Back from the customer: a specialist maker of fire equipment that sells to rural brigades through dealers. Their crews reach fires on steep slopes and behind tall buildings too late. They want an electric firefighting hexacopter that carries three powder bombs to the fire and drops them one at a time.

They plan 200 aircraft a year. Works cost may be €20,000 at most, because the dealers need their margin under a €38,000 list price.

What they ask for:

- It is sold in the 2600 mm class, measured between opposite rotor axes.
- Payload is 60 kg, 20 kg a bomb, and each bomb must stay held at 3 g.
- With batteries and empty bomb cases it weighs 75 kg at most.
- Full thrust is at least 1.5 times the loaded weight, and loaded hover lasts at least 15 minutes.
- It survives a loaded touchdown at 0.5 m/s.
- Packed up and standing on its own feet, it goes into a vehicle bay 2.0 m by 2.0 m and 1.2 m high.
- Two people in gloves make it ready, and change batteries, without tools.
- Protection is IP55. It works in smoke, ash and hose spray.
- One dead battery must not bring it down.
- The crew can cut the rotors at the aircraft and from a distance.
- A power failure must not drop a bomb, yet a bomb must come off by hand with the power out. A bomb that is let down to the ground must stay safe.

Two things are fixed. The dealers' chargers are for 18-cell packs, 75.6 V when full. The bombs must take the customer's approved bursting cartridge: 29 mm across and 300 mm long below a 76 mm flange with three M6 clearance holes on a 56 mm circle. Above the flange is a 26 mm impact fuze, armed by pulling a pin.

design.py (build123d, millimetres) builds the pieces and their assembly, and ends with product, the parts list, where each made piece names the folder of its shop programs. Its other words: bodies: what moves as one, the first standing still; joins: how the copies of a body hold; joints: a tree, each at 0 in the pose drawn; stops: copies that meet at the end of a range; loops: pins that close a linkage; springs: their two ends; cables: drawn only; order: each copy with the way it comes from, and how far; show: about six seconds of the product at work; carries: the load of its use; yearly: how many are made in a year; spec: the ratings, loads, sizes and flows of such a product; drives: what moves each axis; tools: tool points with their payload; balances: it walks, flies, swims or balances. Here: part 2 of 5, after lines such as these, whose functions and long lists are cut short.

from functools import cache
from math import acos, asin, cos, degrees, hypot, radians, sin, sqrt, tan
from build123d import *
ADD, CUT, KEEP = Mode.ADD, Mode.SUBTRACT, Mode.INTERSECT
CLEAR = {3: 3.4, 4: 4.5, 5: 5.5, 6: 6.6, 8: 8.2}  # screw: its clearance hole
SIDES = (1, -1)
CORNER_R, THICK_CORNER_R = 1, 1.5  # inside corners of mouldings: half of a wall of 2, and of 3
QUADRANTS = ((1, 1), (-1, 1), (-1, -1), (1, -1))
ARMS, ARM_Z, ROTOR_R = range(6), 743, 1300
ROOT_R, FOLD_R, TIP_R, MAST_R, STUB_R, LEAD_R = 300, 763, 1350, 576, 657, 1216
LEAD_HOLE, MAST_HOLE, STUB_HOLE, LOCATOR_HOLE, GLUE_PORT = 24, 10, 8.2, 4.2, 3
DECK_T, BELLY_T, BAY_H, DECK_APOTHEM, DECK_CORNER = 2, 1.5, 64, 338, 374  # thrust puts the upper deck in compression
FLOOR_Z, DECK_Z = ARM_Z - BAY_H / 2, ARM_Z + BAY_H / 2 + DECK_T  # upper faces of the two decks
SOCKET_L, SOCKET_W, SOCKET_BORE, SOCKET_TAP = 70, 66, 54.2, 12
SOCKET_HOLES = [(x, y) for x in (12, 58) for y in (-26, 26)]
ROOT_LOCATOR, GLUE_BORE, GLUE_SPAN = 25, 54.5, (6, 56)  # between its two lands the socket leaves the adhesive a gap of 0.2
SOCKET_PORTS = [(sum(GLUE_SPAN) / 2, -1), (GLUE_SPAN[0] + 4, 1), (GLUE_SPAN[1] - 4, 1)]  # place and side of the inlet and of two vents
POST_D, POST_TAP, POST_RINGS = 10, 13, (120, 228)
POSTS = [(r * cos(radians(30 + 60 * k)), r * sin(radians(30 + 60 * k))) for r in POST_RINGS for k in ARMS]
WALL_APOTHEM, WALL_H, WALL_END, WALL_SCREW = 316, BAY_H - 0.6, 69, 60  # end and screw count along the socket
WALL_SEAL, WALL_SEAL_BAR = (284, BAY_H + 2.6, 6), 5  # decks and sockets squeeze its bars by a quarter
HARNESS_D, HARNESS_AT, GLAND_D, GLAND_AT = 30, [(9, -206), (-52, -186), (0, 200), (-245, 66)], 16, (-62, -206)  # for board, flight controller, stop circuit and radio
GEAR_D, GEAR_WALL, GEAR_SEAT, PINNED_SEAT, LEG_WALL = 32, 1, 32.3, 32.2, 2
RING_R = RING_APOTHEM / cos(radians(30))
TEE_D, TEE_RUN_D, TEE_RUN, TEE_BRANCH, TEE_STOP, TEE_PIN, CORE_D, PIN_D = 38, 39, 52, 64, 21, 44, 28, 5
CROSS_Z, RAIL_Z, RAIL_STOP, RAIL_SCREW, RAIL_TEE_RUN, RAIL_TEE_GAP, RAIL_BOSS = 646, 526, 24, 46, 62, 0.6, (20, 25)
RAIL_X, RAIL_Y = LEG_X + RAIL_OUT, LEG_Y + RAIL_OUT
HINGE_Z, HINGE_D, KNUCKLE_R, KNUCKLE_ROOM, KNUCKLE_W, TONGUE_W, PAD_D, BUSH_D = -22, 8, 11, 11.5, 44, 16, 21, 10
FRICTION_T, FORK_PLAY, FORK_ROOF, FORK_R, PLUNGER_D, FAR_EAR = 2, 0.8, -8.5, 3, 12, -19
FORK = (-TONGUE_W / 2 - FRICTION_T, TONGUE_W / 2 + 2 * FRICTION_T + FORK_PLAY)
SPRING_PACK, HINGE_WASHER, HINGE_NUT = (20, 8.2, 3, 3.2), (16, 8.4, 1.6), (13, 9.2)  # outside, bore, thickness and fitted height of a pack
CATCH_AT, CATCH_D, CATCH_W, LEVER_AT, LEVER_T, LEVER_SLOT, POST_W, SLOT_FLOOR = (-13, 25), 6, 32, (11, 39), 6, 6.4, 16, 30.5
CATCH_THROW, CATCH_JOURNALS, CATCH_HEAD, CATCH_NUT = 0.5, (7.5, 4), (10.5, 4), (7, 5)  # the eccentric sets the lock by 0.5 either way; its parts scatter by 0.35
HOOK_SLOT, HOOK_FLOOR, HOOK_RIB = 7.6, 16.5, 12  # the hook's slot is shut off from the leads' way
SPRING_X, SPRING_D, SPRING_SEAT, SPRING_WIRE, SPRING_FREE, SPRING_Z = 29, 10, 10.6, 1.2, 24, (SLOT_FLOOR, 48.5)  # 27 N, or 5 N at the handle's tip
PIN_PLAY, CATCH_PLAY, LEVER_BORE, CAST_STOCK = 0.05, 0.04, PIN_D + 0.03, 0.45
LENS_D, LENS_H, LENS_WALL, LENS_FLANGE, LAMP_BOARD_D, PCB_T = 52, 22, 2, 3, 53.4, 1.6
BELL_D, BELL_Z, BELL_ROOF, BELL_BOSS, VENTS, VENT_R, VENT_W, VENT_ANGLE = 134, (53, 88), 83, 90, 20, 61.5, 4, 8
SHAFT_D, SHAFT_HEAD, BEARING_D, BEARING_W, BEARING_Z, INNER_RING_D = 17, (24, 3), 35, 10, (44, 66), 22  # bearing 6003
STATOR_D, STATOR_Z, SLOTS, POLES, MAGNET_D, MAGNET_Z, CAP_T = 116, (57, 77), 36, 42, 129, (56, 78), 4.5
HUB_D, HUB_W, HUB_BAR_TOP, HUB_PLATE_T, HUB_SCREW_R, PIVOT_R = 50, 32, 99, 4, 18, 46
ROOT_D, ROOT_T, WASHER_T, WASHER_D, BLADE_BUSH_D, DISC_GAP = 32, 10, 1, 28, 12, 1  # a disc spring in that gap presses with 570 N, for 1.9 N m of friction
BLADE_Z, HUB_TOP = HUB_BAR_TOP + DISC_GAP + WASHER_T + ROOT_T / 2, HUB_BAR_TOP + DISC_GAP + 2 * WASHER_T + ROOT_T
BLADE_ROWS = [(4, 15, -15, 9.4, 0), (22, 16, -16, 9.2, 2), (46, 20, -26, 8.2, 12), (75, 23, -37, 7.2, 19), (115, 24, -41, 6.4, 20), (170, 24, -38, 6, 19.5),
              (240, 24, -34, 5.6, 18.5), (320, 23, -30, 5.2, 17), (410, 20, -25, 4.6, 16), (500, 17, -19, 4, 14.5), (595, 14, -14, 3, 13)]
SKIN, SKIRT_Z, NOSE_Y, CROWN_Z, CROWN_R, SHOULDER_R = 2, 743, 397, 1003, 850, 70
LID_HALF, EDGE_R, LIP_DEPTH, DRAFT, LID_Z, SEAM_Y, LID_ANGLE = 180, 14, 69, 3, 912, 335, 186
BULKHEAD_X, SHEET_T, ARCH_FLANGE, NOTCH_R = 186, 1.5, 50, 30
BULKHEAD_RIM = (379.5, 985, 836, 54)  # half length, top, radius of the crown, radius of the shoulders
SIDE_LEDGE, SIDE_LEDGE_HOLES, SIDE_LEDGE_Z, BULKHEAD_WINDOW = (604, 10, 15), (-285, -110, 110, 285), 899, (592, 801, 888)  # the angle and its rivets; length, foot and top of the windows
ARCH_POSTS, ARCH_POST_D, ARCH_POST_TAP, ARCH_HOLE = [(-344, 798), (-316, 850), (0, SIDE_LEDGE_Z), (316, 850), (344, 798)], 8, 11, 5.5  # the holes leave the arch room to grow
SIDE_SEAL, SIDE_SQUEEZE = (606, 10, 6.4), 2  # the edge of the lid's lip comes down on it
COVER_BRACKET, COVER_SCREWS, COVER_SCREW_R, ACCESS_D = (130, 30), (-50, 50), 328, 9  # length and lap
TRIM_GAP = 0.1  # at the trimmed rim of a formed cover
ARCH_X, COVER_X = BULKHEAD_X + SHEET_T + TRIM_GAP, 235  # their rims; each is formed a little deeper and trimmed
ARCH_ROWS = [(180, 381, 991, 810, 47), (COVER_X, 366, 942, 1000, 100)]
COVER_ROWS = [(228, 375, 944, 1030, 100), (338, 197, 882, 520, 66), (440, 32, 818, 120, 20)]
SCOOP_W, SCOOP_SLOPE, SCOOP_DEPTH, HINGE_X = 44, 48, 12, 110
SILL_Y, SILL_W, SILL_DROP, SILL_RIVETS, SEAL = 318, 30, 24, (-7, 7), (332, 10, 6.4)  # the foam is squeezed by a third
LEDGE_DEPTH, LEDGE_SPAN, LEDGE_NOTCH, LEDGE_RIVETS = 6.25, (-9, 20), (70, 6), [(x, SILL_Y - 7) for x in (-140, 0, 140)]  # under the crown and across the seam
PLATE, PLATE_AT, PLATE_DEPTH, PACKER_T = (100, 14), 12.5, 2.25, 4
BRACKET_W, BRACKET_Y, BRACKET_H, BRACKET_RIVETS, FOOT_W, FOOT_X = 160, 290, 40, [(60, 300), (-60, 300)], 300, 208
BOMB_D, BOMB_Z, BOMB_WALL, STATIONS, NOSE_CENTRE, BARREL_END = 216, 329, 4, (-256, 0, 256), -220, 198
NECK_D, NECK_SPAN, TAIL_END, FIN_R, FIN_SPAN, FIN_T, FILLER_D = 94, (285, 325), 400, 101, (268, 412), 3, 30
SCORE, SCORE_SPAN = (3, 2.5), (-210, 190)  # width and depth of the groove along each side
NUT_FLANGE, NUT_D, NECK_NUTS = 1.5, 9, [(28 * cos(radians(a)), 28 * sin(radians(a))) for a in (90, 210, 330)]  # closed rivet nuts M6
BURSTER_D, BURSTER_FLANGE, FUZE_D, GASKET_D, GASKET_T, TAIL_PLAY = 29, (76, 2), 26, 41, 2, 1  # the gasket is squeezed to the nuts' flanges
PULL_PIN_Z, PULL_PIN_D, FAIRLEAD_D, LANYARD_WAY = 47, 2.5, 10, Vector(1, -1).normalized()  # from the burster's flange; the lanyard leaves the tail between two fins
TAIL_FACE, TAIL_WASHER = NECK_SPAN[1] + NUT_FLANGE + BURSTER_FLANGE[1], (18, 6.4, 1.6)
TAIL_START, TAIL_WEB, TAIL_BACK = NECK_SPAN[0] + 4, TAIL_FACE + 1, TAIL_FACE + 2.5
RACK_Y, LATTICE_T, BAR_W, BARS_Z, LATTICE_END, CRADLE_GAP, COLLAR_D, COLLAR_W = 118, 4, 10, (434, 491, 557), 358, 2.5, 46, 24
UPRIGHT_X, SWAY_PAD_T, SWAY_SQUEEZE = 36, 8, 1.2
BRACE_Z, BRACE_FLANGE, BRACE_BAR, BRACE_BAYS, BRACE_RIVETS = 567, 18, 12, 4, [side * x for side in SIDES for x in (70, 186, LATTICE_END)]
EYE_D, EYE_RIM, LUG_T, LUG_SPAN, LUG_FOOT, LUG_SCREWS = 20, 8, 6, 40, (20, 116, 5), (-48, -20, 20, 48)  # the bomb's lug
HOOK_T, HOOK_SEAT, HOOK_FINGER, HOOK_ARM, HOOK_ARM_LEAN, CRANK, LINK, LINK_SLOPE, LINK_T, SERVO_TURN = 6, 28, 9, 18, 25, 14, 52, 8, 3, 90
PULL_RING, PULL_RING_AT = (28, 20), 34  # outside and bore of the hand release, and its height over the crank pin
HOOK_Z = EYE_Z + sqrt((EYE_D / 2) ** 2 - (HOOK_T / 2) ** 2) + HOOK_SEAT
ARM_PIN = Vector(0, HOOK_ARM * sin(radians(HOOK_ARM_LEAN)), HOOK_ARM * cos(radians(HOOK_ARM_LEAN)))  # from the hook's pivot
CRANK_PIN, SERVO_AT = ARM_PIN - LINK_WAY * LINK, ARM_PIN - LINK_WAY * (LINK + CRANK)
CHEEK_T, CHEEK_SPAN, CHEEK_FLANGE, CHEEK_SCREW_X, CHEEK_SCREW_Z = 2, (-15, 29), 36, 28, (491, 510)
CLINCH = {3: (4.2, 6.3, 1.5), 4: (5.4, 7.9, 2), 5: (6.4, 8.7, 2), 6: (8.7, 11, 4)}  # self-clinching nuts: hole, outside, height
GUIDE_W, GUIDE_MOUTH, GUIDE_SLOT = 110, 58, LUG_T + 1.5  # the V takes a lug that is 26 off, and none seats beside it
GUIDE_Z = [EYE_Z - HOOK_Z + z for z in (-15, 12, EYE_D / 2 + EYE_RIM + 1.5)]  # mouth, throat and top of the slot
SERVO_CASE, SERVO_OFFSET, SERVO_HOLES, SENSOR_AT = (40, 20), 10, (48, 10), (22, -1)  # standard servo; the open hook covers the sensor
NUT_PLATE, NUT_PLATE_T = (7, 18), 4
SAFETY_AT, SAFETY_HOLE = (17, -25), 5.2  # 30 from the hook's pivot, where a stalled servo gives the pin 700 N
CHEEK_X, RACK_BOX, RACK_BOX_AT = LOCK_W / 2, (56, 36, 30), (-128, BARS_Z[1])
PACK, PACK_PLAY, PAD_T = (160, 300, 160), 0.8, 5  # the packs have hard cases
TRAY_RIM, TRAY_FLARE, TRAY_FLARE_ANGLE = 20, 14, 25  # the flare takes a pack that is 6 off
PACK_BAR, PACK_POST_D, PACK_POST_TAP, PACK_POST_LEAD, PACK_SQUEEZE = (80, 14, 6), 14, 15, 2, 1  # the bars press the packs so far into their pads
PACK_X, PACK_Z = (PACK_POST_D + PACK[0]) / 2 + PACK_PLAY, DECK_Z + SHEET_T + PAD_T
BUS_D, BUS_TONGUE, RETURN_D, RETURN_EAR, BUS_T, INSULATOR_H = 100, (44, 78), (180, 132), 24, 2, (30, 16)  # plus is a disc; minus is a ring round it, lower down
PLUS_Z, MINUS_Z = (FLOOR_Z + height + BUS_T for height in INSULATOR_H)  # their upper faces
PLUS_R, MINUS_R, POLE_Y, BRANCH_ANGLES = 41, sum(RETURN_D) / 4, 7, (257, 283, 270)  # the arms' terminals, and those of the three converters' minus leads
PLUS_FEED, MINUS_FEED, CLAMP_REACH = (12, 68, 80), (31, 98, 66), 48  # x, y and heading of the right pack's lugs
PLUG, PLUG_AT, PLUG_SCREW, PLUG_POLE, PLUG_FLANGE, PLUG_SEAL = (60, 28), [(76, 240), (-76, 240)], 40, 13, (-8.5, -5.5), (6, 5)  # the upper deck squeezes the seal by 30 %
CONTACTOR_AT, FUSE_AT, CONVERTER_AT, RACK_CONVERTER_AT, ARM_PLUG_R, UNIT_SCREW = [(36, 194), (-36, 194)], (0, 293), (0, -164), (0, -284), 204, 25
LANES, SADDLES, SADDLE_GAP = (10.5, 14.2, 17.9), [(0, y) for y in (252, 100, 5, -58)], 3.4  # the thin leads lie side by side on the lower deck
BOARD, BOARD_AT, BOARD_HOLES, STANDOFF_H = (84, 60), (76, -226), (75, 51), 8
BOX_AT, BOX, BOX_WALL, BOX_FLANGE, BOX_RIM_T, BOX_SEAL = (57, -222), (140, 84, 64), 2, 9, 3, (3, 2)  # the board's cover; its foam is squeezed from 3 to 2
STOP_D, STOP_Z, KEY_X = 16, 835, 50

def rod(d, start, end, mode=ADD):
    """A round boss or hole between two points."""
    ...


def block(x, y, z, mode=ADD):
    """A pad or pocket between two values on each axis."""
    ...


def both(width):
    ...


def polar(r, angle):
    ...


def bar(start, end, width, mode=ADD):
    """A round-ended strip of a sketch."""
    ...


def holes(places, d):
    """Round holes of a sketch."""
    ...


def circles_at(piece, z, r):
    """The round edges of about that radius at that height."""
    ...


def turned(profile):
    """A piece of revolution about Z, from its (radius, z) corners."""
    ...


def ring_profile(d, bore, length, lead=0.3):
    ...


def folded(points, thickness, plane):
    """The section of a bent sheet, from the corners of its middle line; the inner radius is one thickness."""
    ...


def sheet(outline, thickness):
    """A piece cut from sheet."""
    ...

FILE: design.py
def aerofoil(x, lead, trail, thickness, pitch):
    """A cambered section across the blade, with a land on its trailing edge."""
    land, chord = 1.2, lead - trail

    def point(f, side):
        half = (thickness - land * 0.3) * 1.3 * sqrt(f) * (1 - f) + land / 2 * f
        y = lead - f * chord
        return Vector(x, y, y * tan(radians(pitch)) + side * half + pitch / 15 * 4 * f * (1 - f))

    steps = (1, 0.8, 0.6, 0.4, 0.22, 0.09, 0.02)
    points = [point(f, 1) for f in steps] + [point(0, 0)] + [point(f, -1) for f in reversed(steps)]
    return Face(Wire([Edge.make_spline(points, parameters=list(range(len(points)))), Edge.make_line(points[-1], points[0])]))


@cache
def make_ccw_blade():
    """Along X from its pivot. The laminate thickens into a solid root: 4 kN of pull and the flap moment at full thrust give the neck 110 MPa, of some 600."""
    with BuildPart() as blade:
        loft([aerofoil(*row) for row in BLADE_ROWS])
        Cylinder(ROOT_D / 2, ROOT_T)
        Hole(BLADE_BUSH_D / 2 + 0.1)
    return blade.part


def make_cw_blade():
    with BuildPart() as blade:
        add(mirror(make_ccw_blade(), Plane.XZ, mode=Mode.PRIVATE))
    return blade.part


# ---------------------------------------------------------------- canopy


def arch_outline(x, half, top, crown_r, shoulder_r, foot):
    """A section across the canopy at x: upright ends, round shoulders, a crowned top."""
    with BuildSketch(Plane.YZ.offset(x)) as outline:
        with BuildLine() as edge:
            corner = top - crown_r + sqrt(crown_r**2 - half**2)
            Polyline((-half, corner), (-half, foot), (half, foot), (half, corner))
            ThreePointArc((half, corner), (0, top), (-half, corner))
        make_face()
        fillet(outline.vertices().group_by(Axis.Y)[-1], shoulder_r)
    return outline.sketch


def lofted(rows, foot, inset=0):
    """The body through those sections, or with inset the room inside its wall."""
    run = rows[-1][0] - rows[0][0]
    side, top = (rows[0][1] - rows[-1][1]) / run, (rows[0][2] - rows[-1][2]) / run
    sections = []
    for x, half, z, crown_r, shoulder_r in rows:
        shift = -inset if x == rows[-1][0] else 0
        sections.append(arch_outline(x + shift, half - inset * hypot(1, side) - shift * side, z - inset * hypot(1, top) - shift * top, crown_r - inset, shoulder_r - inset, foot))
    with BuildPart() as body:
        loft(sections)
    return body.part


def lip_section(plane, inset, depth):
    """Across the middle of the canopy: its outside lies on the plane's X axis, and two drafted lips run toward -Y."""
    lean = tan(radians(DRAFT))
    top, deep = LID_HALF - inset + inset * lean, LID_HALF - inset + depth * lean
    with BuildSketch(plane) as section:
        Polygon((top, -inset), (-top, -inset), (-deep, -depth), (deep, -depth), align=None)
        fillet(section.vertices().group_by(Axis.Y)[-1], EDGE_R - inset)
    return section.sketch


@cache
def centre_body(inset):
    """The arched middle of the canopy, over its whole length; with inset, the room inside its wall."""
    foot = SKIRT_Z - 20
    path = arch_outline(0, NOSE_Y, CROWN_Z, CROWN_R, SHOULDER_R, foot).edges().sort_by(Axis.Z)[1:]
    with BuildPart() as body:
        sweep(lip_section(Plane((0, NOSE_Y, foot)), inset, LIP_DEPTH), Wire(path))
    return body.part


@cache
def lid_body(inset):
    """The crown alone, with the lid's deeper lips."""
    axis, reach = Axis((0, 0, CROWN_Z - CROWN_R), (1, 0, 0)), 28
    with BuildPart() as body:
        revolve(lip_section(Plane.XZ.shift_origin((0, 0, CROWN_Z)), inset, CROWN_Z - LID_Z + 20).rotate(axis, -reach), axis, 2 * reach)
    return body.part


SHOULDER = Vector(0, SHOULDER_R - NOSE_Y, CROWN_Z - CROWN_R + sqrt((CROWN_R - SHOULDER_R) ** 2 - (NOSE_Y - SHOULDER_R) ** 2))
SCOOP_NORMAL = Vector(0, -sin(radians(SCOOP_SLOPE)), cos(radians(SCOOP_SLOPE)))
LATCH_PLANE = Plane(SHOULDER + SCOOP_NORMAL * (SHOULDER_R - SCOOP_DEPTH), (1, 0, 0), SCOOP_NORMAL)  # Y runs up the scoop's floor
LATCH_RIVETS, KEEPER_Y, KEEPER_RIVETS, LEAF_RIVETS, LEAF_REACH, RIVET_HOLE = (4, 18), -316, (-6, 6), (-13, 13), 11, 3.1


def on_crown(x, y):
    """A plane that touches the outside of the crown."""
    normal = Vector(0, y, sqrt(CROWN_R**2 - y**2)) / CROWN_R
    return Plane(Vector(x, 0, CROWN_Z - CROWN_R) + normal * CROWN_R, (1, 0, 0), normal)


def slid(plane, x, y):
    return plane.shift_origin(plane.from_local_coords((x, y, 0)))


HINGE_PLANES, HINGE_RISE, LATCH_PIVOT = [on_crown(side * HINGE_X, SEAM_Y - 1) for side in SIDES], 4.5, (0, -6, 5)
LID_RIVETS = [on_crown(x, KEEPER_Y) for x in KEEPER_RIVETS]
LID_LEAF_RIVETS, PANEL_LEAF_RIVETS = ([slid(plane, x, side * LEAF_REACH) for plane in HINGE_PLANES for x in LEAF_RIVETS] for side in (-1, 1))
FRONT_RIVETS = [slid(LATCH_PLANE, 0, y) for y in LATCH_RIVETS]


def pierce(planes, d):
    for plane in planes:
        rod(d, plane.origin + plane.z_dir * 4, plane.origin - plane.z_dir * 6, CUT)


@cache
def scoop(inset):
    """The recess in the front shoulder that the latch lies in."""
    with BuildPart() as recess:
        with BuildSketch(Plane(LATCH_PLANE.origin, (1, 0, 0), -LATCH_PLANE.y_dir)) as section:
            half = SCOOP_W / 2 - 4
            Polygon((-half, 0), (half, 0), (half + 12, 20), (-half - 12, 20), align=None)
            fillet(section.vertices().group_by(Axis.Y)[0], 3)
            if inset:
                offset(amount=inset)
        extrude(amount=60, both=True)
    return recess.part


def make_lid():
    """Shuts on foam along all four edges."""
    with BuildPart() as lid:
        add(lid_body(0))
        add(lid_body(SKIN), mode=CUT)
        block(both(2 * NOSE_Y), both(2 * SEAM_Y - 4), (LID_Z + TRIM_GAP, CROWN_Z + 1), KEEP)
        pierce(LID_RIVETS + LID_LEAF_RIVETS, RIVET_HOLE)
    return lid.part


TUBE_NOTCH_Y, TUBE_NOTCH_Z = 380, ARM_Z + NOTCH_R


def end_panel(side, outside, inside):
    with BuildPart() as panel:
        add(outside)
        add(inside, mode=CUT)
        block(both(2 * NOSE_Y), (side * SEAM_Y, side * (NOSE_Y + 1)), (SKIRT_Z, CROWN_Z), KEEP)
        block(both(2 * NOSE_Y), (side * SEAM_Y, side * TUBE_NOTCH_Y), (SKIRT_Z, TUBE_NOTCH_Z), CUT)  # the lips clear the arm tubes
    return panel.part


def make_front_panel():
    with BuildPart() as panel:
        add(end_panel(-1, centre_body(0) - scoop(0), centre_body(SKIN) - scoop(SKIN)))
        pierce(FRONT_RIVETS, RIVET_HOLE)
    return panel.part


def make_rear_panel():
    """Carries the lid's hinges, the stop button and the rotors' key switch"""
    with BuildPart() as panel:
        add(end_panel(1, centre_body(0), centre_body(SKIN)))
        pierce(PANEL_LEAF_RIVETS, RIVET_HOLE)
        for x in (0, KEY_X):
            rod(STOP_D + 0.25, (x, SEAM_Y, STOP_Z), (x, NOSE_Y, STOP_Z), CUT)
    return panel.part


def arch_room():
    return lofted(ARCH_ROWS, DECK_Z - 20, SKIN)


def arch_window():
    x, half, top, crown_r, shoulder_r = ARCH_ROWS[-1]
    return arch_outline(x, half - ARCH_FLANGE, top - ARCH_FLANGE, crown_r - ARCH_FLANGE, shoulder_r - ARCH_FLANGE, DECK_Z - 10)


def make_arch():
    """Bevelled frame between a bulkhead and a side cover, screwed on by its flange."""
    with BuildPart() as arch:
        add(lofted(ARCH_ROWS, DECK_Z))
        fillet(arch.faces().sort_by(Axis.X)[-1].edges().sort_by(Axis.Z)[1:], SKIN)
        add(arch_room(), mode=CUT)
        split(bisect_by=Plane.YZ.offset(ARCH_X))
        extrude(arch_window(), 2 * SKIN, both=True, mode=CUT)
        for y, z in ARCH_POSTS:
            rod(ARCH_HOLE, (COVER_X - SKIN, y, z), (COVER_X, y, z), CUT)
    return arch.part


def cover_room():
    return lofted(COVER_ROWS, SKIRT_Z - 20, SKIN)


COVER_NOTCH_Y = 330


def make_side_cover():
    with BuildPart() as cover:
        add(lofted(COVER_ROWS, SKIRT_Z))
        add(cover_room(), mode=CUT)
        split(bisect_by=Plane.YZ.offset(COVER_X + 1.8 * TRIM_GAP))
        rod(2 * NOTCH_R - 2, (COVER_ROWS[1][0], 0, ARM_Z), (RING_R, 0, ARM_Z), CUT)
        with BuildSketch(Plane.YZ), Locations(*[(side * NOSE_Y, SKIRT_Z) for side in SIDES]):
            RectangleRounded(2 * (NOSE_Y - COVER_NOTCH_Y), 2 * NOTCH_R, 6.5)
        extrude(amount=RING_R, mode=CUT)
    return cover.part


# ---------------------------------------------------------------- rack and bombs

CHEEK_HOLES = [(x + side * CHEEK_SCREW_X, z) for x in STATIONS for side in SIDES for z in CHEEK_SCREW_Z]
RACK_BOX_HOLES = [(RACK_BOX_AT[0] + side * 12, RACK_BOX_AT[1]) for side in SIDES]
BRACE_HOLES = [(x, BARS_Z[2]) for x in BRACE_RIVETS]


def make_lattice():
    """Hangs on both side rails by its eyes, and has a cradle over each bomb. Y of the piece is the height."""
    low, middle, top = BARS_Z
    cradle, between = BOMB_D / 2 + CRADLE_GAP, STATIONS[-1] / 2
    with BuildSketch() as outline:
        for z in BARS_Z:
            bar((-LATTICE_END, z), (LATTICE_END, z), BAR_W)
        for side in SIDES:
            bar((side * LATTICE_END, BOMB_Z + 50), (side * LATTICE_END, top), BAR_W + 2)
            bar((side * between, BOMB_Z + 30), (side * between, top), BAR_W)
            with Locations((side * between, BOMB_Z + 36)):
                Rectangle(56, 44)
            for z in (middle, top):
                bar((side * LATTICE_END, z), (side * RAIL_X, RAIL_Z), BAR_W + 6)
            with Locations((side * RAIL_X, RAIL_Z)):
                Circle(COLLAR_D / 2 + 1)
            for x in STATIONS:
                bar((x + side * 14, middle), (x + side * 70, top), BAR_W)
                bar((x + side * UPRIGHT_X, low + 10), (x + side * UPRIGHT_X, middle), BAR_W)
        with Locations(*[(x, BOMB_Z) for x in STATIONS]):
            Circle(cradle + BAR_W)
            Circle(cradle, mode=CUT)
        with Locations((0, BOMB_Z + 14)):
            Rectangle(2 * RAIL_X, BOMB_D, align=(Align.CENTER, Align.MAX), mode=CUT)
        with Locations(*[(x, sum(CHEEK_SCREW_Z) / 2) for x in STATIONS]):
            RectangleRounded(2 * CHEEK_FLANGE + 6, 33, 6)
            RectangleRounded(36, 15, 4, mode=CUT)
        holes([(side * RAIL_X, RAIL_Z) for side in SIDES], GEAR_SEAT)
        holes(CHEEK_HOLES, CLEAR[4])
        holes(RACK_BOX_HOLES, CLEAR[3])
        holes(BRACE_HOLES, RIVET_HOLE)
    return sheet(outline.sketch, LATTICE_T)


BRACE_HALF = LATTICE_END + BRACE_BAR / 2


@cache
def brace_windows():
    """What lies between the chords, the end struts and the crossed diagonals."""
    chord, bay = RACK_Y - BRACE_BAR, 2 * LATTICE_END / BRACE_BAYS
    with BuildSketch() as windows:
        Rectangle(2 * LATTICE_END - BRACE_BAR, 2 * chord)
        for k in range(BRACE_BAYS):
            for side in SIDES:
                bar((k * bay - LATTICE_END, -side * RACK_Y), ((k + 1) * bay - LATTICE_END, side * RACK_Y), BRACE_BAR, CUT)
        fillet(windows.vertices(), 3)
    return windows.sketch


def make_rack_brace():
    """Makes one girder of the two lattices against fore-and-aft loads. Its top is z = 0"""
    y = RACK_Y - SHEET_T / 2
    with BuildPart() as brace:
        extrude(folded([(-y, -BRACE_FLANGE), (-y, -SHEET_T / 2), (y, -SHEET_T / 2), (y, -BRACE_FLANGE)], SHEET_T, Plane.YZ), BRACE_HALF, both=True)
        extrude(brace_windows(), SHEET_T, both=True, mode=CUT)
        for x, z in BRACE_HOLES:
            rod(RIVET_HOLE, (x, -RACK_Y, z - BRACE_Z), (x, RACK_Y, z - BRACE_Z), CUT)
    return brace.part


COLLAR_EAR, COLLAR_SCREW, COLLAR_SLIT = (16, 32), -27, 4


def make_rack_collar(cast=False):
    with BuildPart() as collar:
        with BuildSketch() as outline:
            Circle(COLLAR_D / 2)
            Rectangle(*COLLAR_EAR, align=(Align.CENTER, Align.MAX))
            fillet(outline.vertices().group_by(Axis.Y)[1], 3.2)
            Circle(GEAR_D / 2, mode=CUT)
            Rectangle(COLLAR_SLIT, COLLAR_D, align=(Align.CENTER, Align.MAX), mode=CUT)
        extrude(amount=COLLAR_W)
        for side, d in () if cast else zip(SIDES, (CLEAR[4], 4)):
            rod(d, (0, COLLAR_SCREW, COLLAR_W / 2), (side * COLLAR_D, COLLAR_SCREW, COLLAR_W / 2), CUT)
    return collar.part


@cache
def bomb_body(inset):
    """Along Y, nose forward."""
    r, neck = BOMB_D / 2, NECK_D / 2
    with BuildPart() as body:
        with BuildSketch() as half:
            with BuildLine():
                CenterArc((0, NOSE_CENTRE), r - inset, -90, 90)
                Polyline((r - inset, NOSE_CENTRE), (r - inset, BARREL_END - inset / 3), (neck - inset, NECK_SPAN[0] - inset / 3), (neck - inset, NECK_SPAN[1] - inset), (0, NECK_SPAN[1] - inset), (0, NOSE_CENTRE - r + inset))
            make_face()
            for y, radius in ((BARREL_END, 20 - inset), (NECK_SPAN[0], 8 + inset), (NECK_SPAN[1], 10 - inset)):
                fillet(half.vertices().filter_by(lambda v: v.X > 1).sort_by(lambda v: abs(v.Y - y))[0], radius)
        revolve(axis=Axis.Y)
    return body.part


def make_bomb_case():
    """Takes 18 l, or 18 kg, of dry extinguishing powder through the neck. The burster splits it along the two grooves and throws the powder out."""
    (width, depth), r = SCORE, BOMB_D / 2
    with BuildPart() as case:
        add(bomb_body(0))
        add(bomb_body(BOMB_WALL), mode=CUT)
        for y in LUG_SCREWS:
            rod(NUT_D, (0, y, 0), (0, y, BOMB_D), CUT)
        rod(FILLER_D, (0, 0, 0), (0, TAIL_END, 0), CUT)
        for x, z in NECK_NUTS:
            rod(NUT_D, (x, NECK_SPAN[0], -z), (x, TAIL_END, -z), CUT)
        for side in SIDES:
            with BuildSketch(Plane.YZ.offset(side * (r - depth))):
                bar((SCORE_SPAN[0], 0), (SCORE_SPAN[1], 0), width)
            extrude(amount=side * depth, mode=CUT)
    return case.part


def make_bomb_lug(cast=False):
    """Four screws spread the load over the case and keep the eye square to it. The eye's axis lies along Y"""
    (width, length, foot), centre, r = LUG_FOOT, EYE_D / 2 + EYE_RIM, LUG_T / 2
    with BuildPart() as lug:
        with BuildSketch(Plane.XZ):
            Rectangle(LUG_SPAN, 2 * centre, align=(Align.CENTER, Align.MIN))
        extrude(amount=r, both=True)
        chamfer(lug.edges().filter_by(Axis.X).group_by(Axis.Z)[-1], r - 1)
        with BuildSketch():
            RectangleRounded(width, length, 6)
        extrude(amount=foot)
        with BuildSketch(Plane.XY.offset(centre)):
            with BuildLine():
                Polyline((EYE_D / 2 + 2, r), (0, r), (0, -r), (EYE_D / 2 + 2, -r))
                ThreePointArc((EYE_D / 2 + 2, -r), (EYE_D / 2, 0), (EYE_D / 2 + 2, r))
            make_face()
        revolve(axis=Axis((0, 0, centre), (0, 1, 0)), mode=CUT)
        for y in () if cast else LUG_SCREWS:
            rod(CLEAR[6], (0, y, 0), (0, y, foot), CUT)
    return lug.part


def make_neck_gasket():
    """Seals the burster's flange to the neck"""
    with BuildSketch() as outline:
        Circle(GASKET_D / 2)
        holes([(0, 0)], BURSTER_D)
    return sheet(outline.sketch, GASKET_T)


def drafted(z):
    """What a face of the tail loses to draft at that place."""
    return abs(z - TAIL_WEB) * tan(radians(0.55))


@cache
def bomb_fin():
    r, (front, rear) = NECK_D / 2 + TAIL_PLAY + 1.5, FIN_SPAN
    stations = (front, TAIL_WEB, rear)
    with BuildPart() as fin:
        with BuildSketch(Plane.XZ):
            Polygon((r, TAIL_START), (FIN_R - 34, front), *[(FIN_R - drafted(z), z) for z in stations], (r, TAIL_END - 6), align=None)
        extrude(amount=FIN_T, both=True)
        with BuildSketch(Plane.YZ):
            Polygon(*[(side * (FIN_T / 2 - drafted(z)), z) for side in SIDES for z in stations[::side]], align=None)
        extrude(amount=FIN_R, mode=KEEP)
    return fin.part


FAIRLEAD = Vector(0, 0, NECK_SPAN[1] + NUT_FLANGE + PULL_PIN_Z)


def make_bomb_tail(moulded=False):
    """Along Z, with four swept fins. Three screws hold its web and the burster to the neck; its skirt leaves the neck room. The lanyard runs out through the fairlead."""
    bore = NECK_D / 2 + TAIL_PLAY
    with BuildPart() as tail:
        add(turned([(FUZE_D / 2 + 0.2, TAIL_FACE), (bore, TAIL_FACE), (bore + drafted(TAIL_START), TAIL_START), *[(bore + 3.2 - drafted(z), z) for z in (TAIL_START, TAIL_WEB, TAIL_END)],
                    (bore + drafted(TAIL_END), TAIL_END), (bore, TAIL_BACK), (FUZE_D / 2 + 0.2, TAIL_BACK)]))
        fillet(circles_at(tail, TAIL_FACE, bore) + circles_at(tail, TAIL_BACK, bore), THICK_CORNER_R)
        with PolarLocations(0, 4):
            add(bomb_fin())
        fin_roots = tail.edges(Select.NEW).filter_by(lambda e: e.bounding_box().size.Z > FIN_T)
        fillet(fin_roots, THICK_CORNER_R)
        for x, y in NECK_NUTS:
            rod(CLEAR[6], (x, y, TAIL_FACE), (x, y, TAIL_BACK), CUT)
        if not moulded:
            rod(FAIRLEAD_D, FAIRLEAD, FAIRLEAD + LANYARD_WAY * FIN_R, CUT)
    return tail.part


# ---------------------------------------------------------------- centre body

ROOT_SCREWS = [Vector(ROOT_R + x, y).rotate(Axis.Z, 60 * n) for n in ARMS for x, y in SOCKET_HOLES]
PLUG_SCREWS = [(x + side * PLUG_SCREW, y) for x, y in PLUG_AT for side in SIDES]
BOARD_POSTS = [(BOARD_AT[0] + i * BOARD_HOLES[0] / 2, BOARD_AT[1] + j * BOARD_HOLES[1] / 2) for i, j in QUADRANTS]
DECK_RIVETS = [(side * x, side * y) for side in SIDES for x, y in BRACKET_RIVETS]
PLUS_INSULATORS, MINUS_INSULATORS = [(0, 30), (0, -20)], [polar(MINUS_R, angle) for angle in (30, 150, 210, 330)]
BOX_HOLES = [(i * (BOX[0] + BOX_FLANGE) / 2, j * (BOX[1] / 2 - 12)) for i, j in QUADRANTS]
BOX_SCREWS = [(BOX_AT[0] + x, BOX_AT[1] + y) for x, y in BOX_HOLES]


def terminals(z, r, y, feed):
    """The places of a busbar's lugs, with X along the lead: six to the arms, and two from the packs."""
    x, rear, heading = feed
    return [Rot(0, 0, 60 * n) * Pos(r, y, z) for n in ARMS], [Pos(side * x, rear, z) * Rot(0, 0, 90 - side * (90 - heading)) for side in SIDES]


def plan(places):
    return [(place.position.X, place.position.Y) for place in places]


(PLUS_ARMS, PLUS_MAINS), (MINUS_ARMS, MINUS_MAINS) = terminals(PLUS_Z, PLUS_R, POLE_Y, PLUS_FEED), terminals(MINUS_Z, MINUS_R, -POLE_Y, MINUS_FEED)
BRANCHES = [Pos(*polar(MINUS_R, angle), MINUS_Z) * Rot(0, 0, -90) for angle in BRANCH_ANGLES]
LEAD_CLAMPS = [place * Pos(CLAMP_REACH, 0, FLOOR_Z - MINUS_Z) for place in MINUS_MAINS]
CONTACTORS = [Pos(*at, FLOOR_Z) * Rot(0, 0, 90 * side) for at, side in zip(CONTACTOR_AT, SIDES)]
FLOOR_UNITS = [*CONTACTORS, *[Pos(*at, FLOOR_Z) for at in (FUSE_AT, CONVERTER_AT, RACK_CONVERTER_AT)], *[Rot(0, 0, 60 * n) * Pos(ARM_PLUG_R, 0, FLOOR_Z) for n in ARMS]]
UNIT_SCREWS = plan([place * Pos(side * UNIT_SCREW, 0) for place in FLOOR_UNITS for side in SIDES] + LEAD_CLAMPS) + SADDLES + PLUG_SCREWS

# A side cover has two flat, upright flanks. Each bracket's X runs out through one of them
COVER_FLANK = Vector(COVER_ROWS[0][1] - COVER_ROWS[-1][1], COVER_ROWS[-1][0] - COVER_ROWS[0][0]).normalized()
COVER_APOTHEM = COVER_FLANK.dot(Vector(*COVER_ROWS[0][:2])) - SKIN - TRIM_GAP
COVER_PLANES = [Plane((0, 0, DECK_Z), (i * COVER_FLANK.X, j * COVER_FLANK.Y, 0), (0, 0, 1)) for i, j in QUADRANTS]
COVER_HOLES = [plane.from_local_coords((COVER_SCREW_R, y, -DECK_Z)) for plane in COVER_PLANES for y in COVER_SCREWS]


@cache
def deck_outline():
    with BuildSketch() as outline:
        RegularPolygon(DECK_APOTHEM, 6, major_radius=False)
        RegularPolygon(DECK_CORNER, 6, major_radius=False, rotation=30, mode=KEEP)
        fillet(outline.vertices(), 6)
        holes(ROOT_SCREWS + POSTS, CLEAR[5])
    return outline.sketch

def make_lower_deck():
    with BuildSketch() as outline:
        add(deck_outline())
        holes(PLUS_INSULATORS + MINUS_INSULATORS, CLEAR[5])
        holes(UNIT_SCREWS, CLEAR[4])
        holes([GLAND_AT], GLAND_D + 0.2)
        holes(COVER_HOLES, ACCESS_D)
    return sheet(outline.sketch, BELLY_T)


def make_upper_deck():
    with BuildSketch() as outline:
        add(deck_outline())
        holes(HARNESS_AT, HARNESS_D)
        holes(DECK_RIVETS, 4.1)
        holes(COVER_HOLES, CLEAR[4])
        holes(BOARD_POSTS + BOX_SCREWS, CLINCH[3][0])
        with Locations(*PLUG_AT):
            RectangleRounded(PLUG[0] + 1.2, PLUG[1] + 1.2, 3, mode=CUT)
    return sheet(outline.sketch, DECK_T)


def on_flange(x, side, lift=SHEET_T / 2):
    """A place beside the socket at that end of a side wall."""
    return Vector(ROOT_R + x, -side * (SOCKET_W / 2 + lift)).rotate(Axis.Z, 30 * side)


WALL_CORNER = (WALL_APOTHEM - (SOCKET_W + SHEET_T) / 4) / cos(radians(30)) - ROOT_R


def make_side_wall():
    """Shuts the bay between two sockets; it comes off to unplug an arm, or to change a fuse."""
    corners = [on_flange(x, side) for side in SIDES for x in (WALL_END, WALL_CORNER)[::side]]
    with BuildPart() as wall:
        extrude(folded(corners, SHEET_T, Plane.XY), WALL_H / 2, both=True)
        for side in SIDES:
            rod(CLEAR[4], on_flange(WALL_SCREW, side, 0), on_flange(WALL_SCREW, side, SHEET_T), CUT)
    return wall.part


def make_wall_seal():
    """A frame of foam, stuck inside a side wall: it bears on both decks and both sockets."""
    length, height, thickness = WALL_SEAL
    with BuildSketch() as outline:
        RectangleRounded(length, height, 1)
        RectangleRounded(length - 2 * WALL_SEAL_BAR, height - 2 * WALL_SEAL_BAR, 3, mode=CUT)
    return sheet(outline.sketch, thickness)


def make_post():
    with BuildPart() as post:
        add(turned(ring_profile(POST_D, 0, BAY_H)))
        rod(5, (0, 0, 0), (0, 0, POST_TAP), CUT)
        rod(5, (0, 0, BAY_H), (0, 0, BAY_H - POST_TAP), CUT)
    return post.part


def slim_post(length):
    with BuildPart() as post:
        add(turned(ring_profile(ARCH_POST_D, 0, length)))
        rod(4, (0, 0, 0), (0, 0, ARCH_POST_TAP), CUT)
        rod(4, (0, 0, length), (0, 0, length - ARCH_POST_TAP), CUT)
    return post.part


@cache
def socket_section():
    with BuildSketch(Plane.YZ) as section:
        RectangleRounded(SOCKET_W, BAY_H, 2)
        Circle(SOCKET_BORE / 2, mode=CUT)
    return section.sketch


def make_root_socket():
    """Carries an arm's bending moment into the two decks. Adhesive is injected at one side until it shows at both vents on the other."""
    with BuildPart() as socket:
        extrude(socket_section(), SOCKET_L)
        chamfer(socket.edges().filter_by(GeomType.CIRCLE).filter_by(lambda e: e.radius > 20).sort_by(Axis.X)[-1], 0.4)
        rod(GLUE_BORE, (GLUE_SPAN[0], 0, 0), (GLUE_SPAN[1], 0, 0), CUT)
        for x, side in SOCKET_PORTS:
            rod(GLUE_PORT, (x, 0, 0), (x, side * SOCKET_W, 0), CUT)
        for x, y in SOCKET_HOLES:
            for side in SIDES:
                rod(5, (x, y, side * BAY_H / 2), (x, y, side * (BAY_H / 2 - SOCKET_TAP)), CUT)
        rod(5, (ROOT_LOCATOR, 0, 0), (ROOT_LOCATOR, SOCKET_W, 0), CUT)
        rod(4, (WALL_SCREW, -SOCKET_W, 0), (WALL_SCREW, SOCKET_W, 0), CUT)
    return socket.part


TRAY = (2 * (PACK_X + PACK_PLAY + SHEET_T) + PACK[0], PACK[1] + 2 * (PACK_PLAY + SHEET_T))  # over its rims
TRAY_CORNER = 12


@cache
def tray_openings():
    with BuildSketch() as openings:
        with Locations(*POSTS[:6]):
            Circle(CLEAR[5] / 2)
        RectangleRounded(150, 190, 20)
    return openings.sketch


def make_battery_tray():
    out, up = polar(TRAY_FLARE, 90 - TRAY_FLARE_ANGLE)
    with BuildPart() as tray:
        for (span, width), plane in ((TRAY, Plane.XZ), (TRAY[::-1], Plane.YZ)):
            half = span / 2 - SHEET_T / 2
            rim = [(half, SHEET_T / 2), (half, TRAY_RIM), (half + out, TRAY_RIM + up)]
            extrude(folded([(-x, z) for x, z in rim[::-1]] + rim, SHEET_T, plane), width / 2 - TRAY_CORNER, both=True)
        extrude(tray_openings(), SHEET_T, mode=CUT)
    return tray.part


def make_battery_pad():
    with BuildSketch() as outline:
        RectangleRounded(PACK[0] - 12, PACK[1] - 12, 8)
        holes([(POSTS[0][0] - PACK_X, side * POSTS[0][1]) for side in SIDES], 16)
    return sheet(outline.sketch, PAD_T)


def make_battery_bar():
    """Eased by one turn of its wing nut, it swings into the gap between the packs; nothing comes off."""
    length, width, thickness = PACK_BAR
    with BuildSketch() as outline:
        SlotOverall(length, width)
        holes([(0, 0)], CLEAR[5])
    return sheet(outline.sketch, thickness)


PACK_POST_L = PAD_T + PACK[2] - PACK_SQUEEZE


def make_battery_post():
    """Stands between the packs, guides them down and carries a bar."""
    with BuildPart() as post:
        add(turned(ring_profile(PACK_POST_D, 0, PACK_POST_L, PACK_POST_LEAD)))
        rod(5, (0, 0, 0), (0, 0, PACK_POST_TAP), CUT)
        rod(5, (0, 0, PACK_POST_L), (0, 0, PACK_POST_L - PACK_POST_TAP), CUT)
    return post.part


def box_rim():
    with BuildSketch() as rim:
        RectangleRounded(BOX[0] + 2 * BOX_FLANGE, BOX[1] + 2 * BOX_FLANGE, BOX_FLANGE + 6)
        RectangleRounded(BOX[0] - 2 * BOX_WALL, BOX[1] - 2 * BOX_WALL, 6 - BOX_WALL, mode=CUT)
        holes(BOX_HOLES, CLEAR[3])
    return rim.sketch


def box_room():
    with BuildPart() as room:
        with BuildSketch():
            RectangleRounded(BOX[0] - 2 * BOX_WALL, BOX[1] - 2 * BOX_WALL, 6 - BOX_WALL)
        extrude(amount=BOX[2] - BOX_WALL, taper=1)
        fillet(room.edges().group_by(Axis.Z)[-1], BOX_WALL)
    return room.part


def make_board_cover():
    """Shuts the release board and its plugs in; the leads come up through the deck inside it."""
    length, width, height = BOX
    with BuildPart() as cover:
        with BuildSketch():
            RectangleRounded(length, width, 6)
        extrude(amount=height, taper=1)
        fillet(cover.edges().group_by(Axis.Z)[-1], 2 * BOX_WALL)
        extrude(box_rim(), BOX_RIM_T)
        flange = cover.faces().filter_by(Plane.XY).sort_by(lambda f: abs(f.center().Z - BOX_RIM_T))[0]
        fillet(max(flange.inner_wires(), key=lambda w: w.length).edges(), CORNER_R)
        add(box_room(), mode=CUT)
    return cover.part


def make_board_seal():
    return sheet(box_rim(), BOX_SEAL[0])


PLUS_NUTS, MINUS_NUTS = {5: plan(PLUS_ARMS), 6: plan(PLUS_MAINS)}, {5: plan(MINUS_ARMS + BRANCHES), 6: plan(MINUS_MAINS)}  # clinch nuts, by thread


def make_busbar():
    """Plus. Each lead has a crimped lug, which is screwed from above into a clinch nut and varnished over."""
    with BuildSketch() as outline:
        Circle(BUS_D / 2)
        RectangleRounded(*BUS_TONGUE, 6, align=(Align.CENTER, Align.MIN))
        holes(PLUS_INSULATORS, CLEAR[5])
        for size, places in PLUS_NUTS.items():
            holes(places, CLINCH[size][0])
    return sheet(outline.sketch, BUS_T)


def make_return_bar():
    """Minus. Its screws lie outside the plus disc, where a straight driver reaches them."""
    with BuildSketch() as outline:
        Circle(RETURN_D[0] / 2)
        for ear in MINUS_NUTS[6]:
            bar((0, 0), ear, RETURN_EAR)
        Circle(RETURN_D[1] / 2, mode=CUT)
        holes(MINUS_INSULATORS, CLEAR[5])
        for size, places in MINUS_NUTS.items():
            holes(places, CLINCH[size][0])
    return sheet(outline.sketch, BUS_T)


SOCKET_POST_L = DECK_Z + PLUG_FLANGE[0] - FLOOR_Z


def make_socket_post():
    """Two carry a battery's socket, so that it is wired before the upper deck goes on."""
    return slim_post(SOCKET_POST_L)


def make_socket_seal():
    width, thickness = PLUG_SEAL
    with BuildSketch() as outline:
        RectangleRounded(PLUG[0] + 2 * width, PLUG[1] + 2 * width, 3 + width)
        RectangleRounded(*PLUG, 3, mode=CUT)
    return sheet(outline.sketch, thickness)


def make_release_board():
    with BuildSketch() as outline:
        Rectangle(*BOARD)
        with GridLocations(*BOARD_HOLES, 2, 2):
            Circle(3.2 / 2, mode=CUT)
    return sheet(outline.sketch, PCB_T)


def make_lamp_board():
    with BuildSketch() as outline:
        Circle(LAMP_BOARD_D / 2)
    return sheet(outline.sketch, PCB_T)


# ---------------------------------------------------------------- canopy frame

WALL_FOOT = DECK_Z + 2 * SHEET_T + 1  # the bulkhead's lower edge, clear of its foot's bend
SILL_RIVET_Z = LID_Z - SILL_DROP + 8
FOOT_SCREWS = [POSTS[6], POSTS[11]]


@cache
def bulkhead_outline():
    length, foot, top = BULKHEAD_WINDOW
    with BuildSketch() as outline:
        add(Plane.YZ.to_local_coords(arch_outline(0, *BULKHEAD_RIM, WALL_FOOT)))
        with BuildSketch(mode=CUT), Locations((0, (foot + top) / 2)):
            RectangleRounded(length, top - foot, 12)
            Rectangle(30, 2 * CROWN_Z, mode=CUT)
        holes([(side * SILL_Y + y, SILL_RIVET_Z) for side in SIDES for y in SILL_RIVETS], RIVET_HOLE)
        holes([(y, SIDE_LEDGE_Z) for y in SIDE_LEDGE_HOLES], RIVET_HOLE)
        holes(ARCH_POSTS, CLEAR[4])
    return outline.sketch


def make_bulkhead():
    middle = BULKHEAD_X + SHEET_T / 2
    with BuildPart() as bulkhead:
        extrude(Plane.YZ.offset(BULKHEAD_X) * bulkhead_outline(), SHEET_T, dir=(1, 0, 0))
        extrude(folded([(middle, WALL_FOOT), (middle, DECK_Z + SHEET_T / 2), (FOOT_X, DECK_Z + SHEET_T / 2)], SHEET_T, Plane.XZ), FOOT_W / 2, both=True)
        for x, y in FOOT_SCREWS:
            rod(CLEAR[5], (x, y, DECK_Z), (x, y, WALL_FOOT), CUT)
    return bulkhead.part


ARCH_POST_L = COVER_X - SKIN - BULKHEAD_X - SHEET_T


def make_arch_post():
    return slim_post(ARCH_POST_L)


COVER_HEEL, COVER_DROP = COVER_SCREW_R - 8, COVER_BRACKET[1] + SHEET_T


def make_cover_bracket():
    """Bonded in a side cover with polyurethane, and screwed to the deck from below."""
    upright = COVER_APOTHEM - SHEET_T / 2
    with BuildPart() as bracket:
        extrude(folded([(COVER_HEEL, SHEET_T / 2), (upright, SHEET_T / 2), (upright, -COVER_DROP)], SHEET_T, Plane.XZ), COVER_BRACKET[0] / 2, both=True)
        for y in COVER_SCREWS:
            rod(CLINCH[4][0], (COVER_SCREW_R, y, 0), (COVER_SCREW_R, y, SHEET_T), CUT)
    return bracket.part


SIDE_LEDGE_TOP = LID_Z + TRIM_GAP + SIDE_SQUEEZE - SIDE_SEAL[2]
SIDE_LEDGE_DRILLED = [(0, CLEAR[4]), *[(x, RIVET_HOLE) for x in SIDE_LEDGE_HOLES]]


def make_side_ledge():
    """An angle along X, with its corner on the axis. It is riveted inside a bulkhead, and carries the side seal from sill to sill."""
    (length, width, height), drop = SIDE_LEDGE, SIDE_LEDGE_TOP - SIDE_LEDGE_Z
    with BuildPart() as ledge:
        with BuildSketch(Plane.YZ):
            Rectangle(width, SHEET_T, align=Align.MIN)
            Rectangle(SHEET_T, height, align=Align.MIN)
        extrude(amount=length / 2, both=True)
        for x, d in SIDE_LEDGE_DRILLED:
            rod(d, (x, 0, drop), (x, SHEET_T, drop), CUT)
    return ledge.part


def make_side_seal():
    """Nothing slides on it: the lip passes the bulkhead free, and meets the foam in the last 2 of its way."""
    with BuildSketch() as outline:
        RectangleRounded(*SIDE_SEAL[:2], 1)
    return sheet(outline.sketch, SIDE_SEAL[2])


def make_sill():
    """Ties the bulkheads together; the lid's lips rest on it."""
    half = BULKHEAD_X - SHEET_T / 2
    with BuildPart() as sill:
        extrude(folded([(-half, -SILL_DROP), (-half, -SHEET_T / 2), (half, -SHEET_T / 2), (half, -SILL_DROP)], SHEET_T, Plane.XZ), SILL_W / 2, both=True)
        for y in SILL_RIVETS:
            rod(RIVET_HOLE, (-BULKHEAD_X, y, SILL_RIVET_Z - LID_Z), (BULKHEAD_X, y, SILL_RIVET_Z - LID_Z), CUT)
        for x, y in LEDGE_RIVETS:
            rod(RIVET_HOLE, (x, y - SILL_Y, -SHEET_T), (x, y - SILL_Y, 0), CUT)
    return sill.part


SEAM = on_crown(0, SEAM_Y - 1)  # Y runs across the seam, toward the panel
LEDGE_KNEE, LEDGE_TIP = (SEAM.from_local_coords((0, y, -LEDGE_DEPTH - SHEET_T / 2)) for y in LEDGE_SPAN)
LEDGE_HEEL, LEDGE_HOLES = SILL_Y - SILL_W / 2, [(side * HINGE_X + x, LEAF_REACH) for side in SIDES for x in LEAF_RIVETS]


def make_seal_ledge():
    """Stands on a sill: it backs the seal, and holds the end panel's top. The notch clears the latch's scoop."""
    foot, (width, start) = LID_Z + SHEET_T / 2, LEDGE_NOTCH
    with BuildPart() as ledge:
        extrude(folded([(LEDGE_HEEL, foot), (LEDGE_KNEE.Y, foot), (LEDGE_KNEE.Y, LEDGE_KNEE.Z), (LEDGE_TIP.Y, LEDGE_TIP.Z)], SHEET_T, Plane.YZ), SEAL[0] / 2, both=True)
        with BuildSketch(SEAM.offset(-LEDGE_DEPTH)):
            with Locations((0, start)):
                Rectangle(width, LEDGE_SPAN[1], align=(Align.CENTER, Align.MIN))
            with Locations(*LEDGE_HOLES):
                Circle(RIVET_HOLE / 2)
        extrude(amount=-SHEET_T, mode=CUT)
        for x, y in LEDGE_RIVETS:
            rod(RIVET_HOLE, (x, y, LID_Z), (x, y, LID_Z + SHEET_T), CUT)
    return ledge.part


def rivet_plate(thickness):
    with BuildSketch() as outline:
        RectangleRounded(*PLATE, 3)
        holes([(x, LEAF_REACH - PLATE_AT) for x in LEAF_RIVETS], RIVET_HOLE)
    return sheet(outline.sketch, thickness)


def make_hinge_plate():
    """Spreads a hinge's torque into the lid."""
    return rivet_plate(SHEET_T)


def make_panel_packer():
    return rivet_plate(PACKER_T)


def make_panel_bracket():
    upright = NOSE_Y - SKIN - SHEET_T / 2
    with BuildPart() as bracket:
        extrude(folded([(BRACKET_Y, SHEET_T / 2), (upright, SHEET_T / 2), (upright, BRACKET_H)], SHEET_T, Plane.YZ), BRACKET_W / 2, both=True)
        for x, y in BRACKET_RIVETS:
            rod(4.1, (x, y, 0), (x, y, SHEET_T), CUT)
    return bracket.part


def make_seam_seal():
    with BuildSketch() as outline:
        RectangleRounded(SEAL[0], SEAL[1], 1)
    return sheet(outline.sketch, SEAL[2])


# ---------------------------------------------------------------- release

SERVO_Y = SERVO_AT.Y + SERVO_OFFSET
SERVO_SCREWS = [(SERVO_Y + i * SERVO_HOLES[0] / 2, SERVO_AT.Z + j * SERVO_HOLES[1] / 2) for i, j in QUADRANTS]
CHEEK_DRILLED = [([(0, 0)], HINGE_D), (SERVO_SCREWS, CLEAR[3]), ([SENSOR_AT], 5), ([(side * SAFETY_AT[0], SAFETY_AT[1]) for side in SIDES], SAFETY_HOLE)]


@cache
def eye_guide():
    """A skirt under the cheek, whose V leads the bomb's lug to the hook and keeps it there."""
    mouth, throat, top = GUIDE_Z
    half = [(GUIDE_W / 2, CHEEK_SPAN[0]), (GUIDE_W / 2, mouth), (GUIDE_MOUTH / 2, mouth), (GUIDE_SLOT / 2, throat), (GUIDE_SLOT / 2, top)]
    with BuildSketch() as fork:
        Polygon(*[(-y, z) for y, z in half], *half[::-1], align=None)
    return fork.sketch


def make_cheek():
    """One side of a release, about the hook's pivot."""
    x, y = CHEEK_X - CHEEK_T / 2, RACK_Y - CHEEK_T / 2
    with BuildPart() as cheek:
        extrude(folded([(CHEEK_FLANGE, -y), (x, -y), (x, y), (CHEEK_FLANGE, y)], CHEEK_T, Plane.XY.offset(CHEEK_SPAN[0])), CHEEK_SPAN[1] - CHEEK_SPAN[0], dir=(0, 0, 1))
        extrude(Plane.YZ.offset(CHEEK_X - CHEEK_T) * eye_guide(), CHEEK_T, dir=(1, 0, 0))
        with BuildSketch(Plane.YZ):
            with Locations((SERVO_Y, SERVO_AT.Z)):
                Rectangle(SERVO_CASE[0] + 0.6, SERVO_CASE[1] + 0.6)
            for places, d in CHEEK_DRILLED:
                with Locations(*places):
                    Circle(d / 2)
        extrude(amount=CHEEK_X, mode=CUT)
        for z in CHEEK_SCREW_Z:
            rod(CLINCH[4][0], (CHEEK_SCREW_X, -RACK_Y, z - HOOK_Z), (CHEEK_SCREW_X, RACK_Y, z - HOOK_Z), CUT)
    return cheek.part


HOOK_HOLES = [((0, 0), HINGE_D + 0.03), ((ARM_PIN.Y, ARM_PIN.Z), PIN_D), (SAFETY_AT, SAFETY_HOLE)]


def make_hook():
    """Its seat lies plumb under the pivot, so that the bomb hardly loads the servo."""
    back = HOOK_SEAT + HOOK_FINGER
    with BuildSketch() as outline:
        Circle(9)
        bar((0, 0), (ARM_PIN.Y, ARM_PIN.Z), 12)
        with BuildLine():
            Polyline(polar(back, -42), (7, 3), (-3, -5), polar(HOOK_SEAT - 4, -66), polar(HOOK_SEAT, -72))
            RadiusArc(polar(HOOK_SEAT, -72), (0, -HOOK_SEAT), HOOK_SEAT)
            Polyline((0, -HOOK_SEAT), (-8, -HOOK_SEAT), (-8, -HOOK_SEAT - 4), (0, -back))
            RadiusArc((0, -back), polar(back, -42), -back)
        make_face()
        for at, d in HOOK_HOLES:
            holes([at], d)
    return sheet(outline.sketch, HOOK_T)


def make_link():
    """A finger in the ring lifts the crank off its dead centre and opens the hook, with no power on."""
    with BuildSketch() as outline:
        bar((0, 0), (LINK, 0), 11)
        bar((0, 0), (0, PULL_RING_AT), 9)
        with Locations((0, PULL_RING_AT)):
            Circle(PULL_RING[0] / 2)
            Circle(PULL_RING[1] / 2, mode=CUT)
        holes([(0, 0), (LINK, 0)], PIN_D)
    return sheet(outline.sketch, LINK_T)


NUT_PLATE_HOLES = [(0, side * SERVO_HOLES[1] / 2) for side in SIDES]


def make_nut_plate():
    """Takes the two screws at one end of a servo."""
    with BuildSketch() as outline:
        RectangleRounded(*NUT_PLATE, 2)
        holes(NUT_PLATE_HOLES, 3)
    return sheet(outline.sketch, NUT_PLATE_T)


def make_sway_pad():
    with BuildSketch() as outline:
        Circle(BOMB_D / 2 + 12)
        Circle(BOMB_D / 2 - SWAY_SQUEEZE, mode=CUT)
        Polygon((0, 0), polar(2 * BOMB_D, 40), polar(2 * BOMB_D, 140), align=None, mode=KEEP)
    return sheet(outline.sketch, SWAY_PAD_T)


# ---------------------------------------------------------------- pins, bushes and spacers

CLIPS = {6: (12, 0.7), 3.2: (7, 0.6)}  # DIN 6799, by groove: outside, thickness
HOOK_GRIP, LEVER_GRIP, LINK_GRIP = 2 * CHEEK_X + 0.4, POST_W + 0.4, HOOK_T + LINK_T + 0.5
PINS = {"hook": (HINGE_D, HOOK_GRIP, 6), "lever": (PIN_D, LEVER_GRIP, 3.2), "link": (PIN_D, LINK_GRIP, 3.2)}  # hole, grip, groove
PIN_HEAD, PIN_END = 1.5, 2.5
RINGS = {  # outside, bore, length
    "fold bush": (BUSH_D + 0.05, HINGE_D + 0.02, TONGUE_W + 2 * (FRICTION_T - FORK_PLAY)),
    "blade bush": (BLADE_BUSH_D, CLEAR[8], HUB_TOP - HUB_BAR_TOP),
    "hook spacer": (11, CLEAR[8], CHEEK_X - CHEEK_T - HOOK_T / 2 - 0.15),
    "inner spacer": (INNER_RING_D, SHAFT_D + 0.2, BEARING_Z[1] - BEARING_Z[0] - BEARING_W),
    "bell spacer": (INNER_RING_D, SHAFT_D + 0.2, BELL_ROOF - BEARING_Z[1] - BEARING_W),
}


def pin_profile(hole, grip, groove):
    """Head on z = 0, shank toward +Z; without its clip groove."""
    r, end = (hole - PIN_PLAY) / 2, grip + PIN_END
    return [(r - 0.5, end), (r, end - 0.5), (r, 0), (hole / 2 + 1.5, 0), (hole / 2 + 1.5, -PIN_HEAD)]


def clevis_pin(hole, grip, groove):
    with BuildPart() as piece:
        add(turned([(0, grip + PIN_END), *pin_profile(hole, grip, groove), (0, -PIN_HEAD)]))
        with BuildSketch(Plane.XY.offset(grip)):
            Circle(hole)
            Circle(groove / 2, mode=CUT)
        extrude(amount=CLIPS[groove][1] + 0.1, mode=CUT)
    return piece.part


PLUNGER_Y, PACKS_Y = FORK[1] - FORK_PLAY, FAR_EAR - HINGE_WASHER[2] - SPRING_PACK[3]  # under the hinge pin's head, and between the two packs
HINGE_NUT_Y, HINGE_HEAD = PACKS_Y - SPRING_PACK[3], KNUCKLE_W / 2 - PLUNGER_Y
HINGE_THREAD, CATCH_THREAD = (PLUNGER_Y - HINGE_NUT_Y - 2, PLUNGER_Y - HINGE_NUT_Y + 11), (CATCH_W - 3, CATCH_W + 6.5)
CATCH_CAM = ((CATCH_W - HOOK_SLOT) / 2 - 0.4, (CATCH_W + HOOK_SLOT) / 2 - 0.6)  # where the eccentric begins and ends
HINGE_KEY, CATCH_KEY = 5, 4  # hexagon sockets, each as deep as it is wide


def chamfered(d, at, way):
    """The corners of a shank's end."""
    return [(d / 2, at - 0.5 * way), (d / 2 - 0.5, at)][::way]


HINGE_PROFILE = [*chamfered(PLUNGER_D - PIN_PLAY, -HINGE_HEAD, -1), ((PLUNGER_D - PIN_PLAY) / 2, 0), ((HINGE_D - PIN_PLAY) / 2, 0), *chamfered(HINGE_D - PIN_PLAY, HINGE_THREAD[1], 1)]


def key_socket(flats, z):
    with BuildSketch(Plane.XY.offset(z)) as hexagon:
        RegularPolygon(flats / 2, 6, major_radius=False)
    extrude(hexagon.sketch, flats - 1, mode=CUT)
    rod(flats, (0, 0, z), (0, 0, z + flats), CUT)


def make_hinge_pin():
    """Its head slides in the near ear and presses the plates; its tip is M8."""
    with BuildPart() as pin:
        add(turned([(0, -HINGE_HEAD), *HINGE_PROFILE, (0, HINGE_THREAD[1])]))
        key_socket(HINGE_KEY, -HINGE_HEAD)
    return pin.part


def catch_profile(shoulder):
    """Head, near journal up to that shoulder, and far journal."""
    near, far = ((d - CATCH_PLAY) / 2 for d in CATCH_JOURNALS)
    return [*chamfered(CATCH_HEAD[0], -CATCH_HEAD[1], -1), (CATCH_HEAD[0] / 2, 0), (near, 0), (near, shoulder), (far, shoulder), *chamfered(2 * far, CATCH_THREAD[1], 1)]


def make_catch_pin():
    """An eccentric. A key turns it until the shut lever stands 0.5 under the safety pin, and the M4 nut clamps it there."""
    with BuildPart() as pin:
        add(turned([(0, -CATCH_HEAD[1]), *catch_profile(CATCH_CAM[0]), (0, CATCH_THREAD[1])]))
        rod(CATCH_D, (CATCH_THROW, 0, CATCH_CAM[0]), (CATCH_THROW, 0, CATCH_CAM[1]))
        key_socket(CATCH_KEY, -CATCH_HEAD[1])
    return pin.part


def make_hook_pin():
    return clevis_pin(*PINS["hook"])


def make_lever_pin():
    return clevis_pin(*PINS["lever"])


def make_link_pin():
    return clevis_pin(*PINS["link"])


def make_fold_bush():
    return turned(ring_profile(*RINGS["fold bush"]))


def make_blade_bush():
    return turned(ring_profile(*RINGS["blade bush"]))


def make_hook_spacer():
    return turned(ring_profile(*RINGS["hook spacer"]))


def make_inner_spacer():
    return turned(ring_profile(*RINGS["inner spacer"]))


def make_bell_spacer():
    return turned(ring_profile(*RINGS["bell spacer"]))


def make_blade_washer():
    with BuildSketch() as outline:
        Circle(WASHER_D / 2)
        holes([(0, 0)], BLADE_BUSH_D + 0.3)
    return sheet(outline.sketch, WASHER_T)


SHAFT_END, SHAFT_TAP, CAP_SINK = BEARING_Z[0] + 0.8, 15, 13.44
SHAFT_OUTSIDE = [(SHAFT_D / 2 - 0.5, SHAFT_END), (SHAFT_D / 2, SHAFT_END + 0.5), (SHAFT_D / 2, BELL_BOSS), (SHAFT_HEAD[0] / 2, BELL_BOSS), (SHAFT_HEAD[0] / 2, BELL_BOSS + SHAFT_HEAD[1])]


def make_motor_shaft():
    return turned([(0, SHAFT_END + SHAFT_TAP), (3, SHAFT_END + SHAFT_TAP), (3, SHAFT_END), *SHAFT_OUTSIDE, (0, BELL_BOSS + SHAFT_HEAD[1])])


def make_shaft_cap():
    """Clamps the inner rings, and takes the rotor's lift through them into the upper bearing."""
    with BuildPart() as cap:
        Cylinder(INNER_RING_D / 2, CAP_T, align=(Align.CENTER, Align.CENTER, Align.MAX))
        CounterSinkHole(CLEAR[6] / 2, CAP_SINK / 2, counter_sink_angle=90)
    return cap.part


def make_lever_spring():
    return sleeve(SPRING_D, SPRING_D - 2 * SPRING_WIRE, SPRING_Z[1] - SPRING_Z[0])
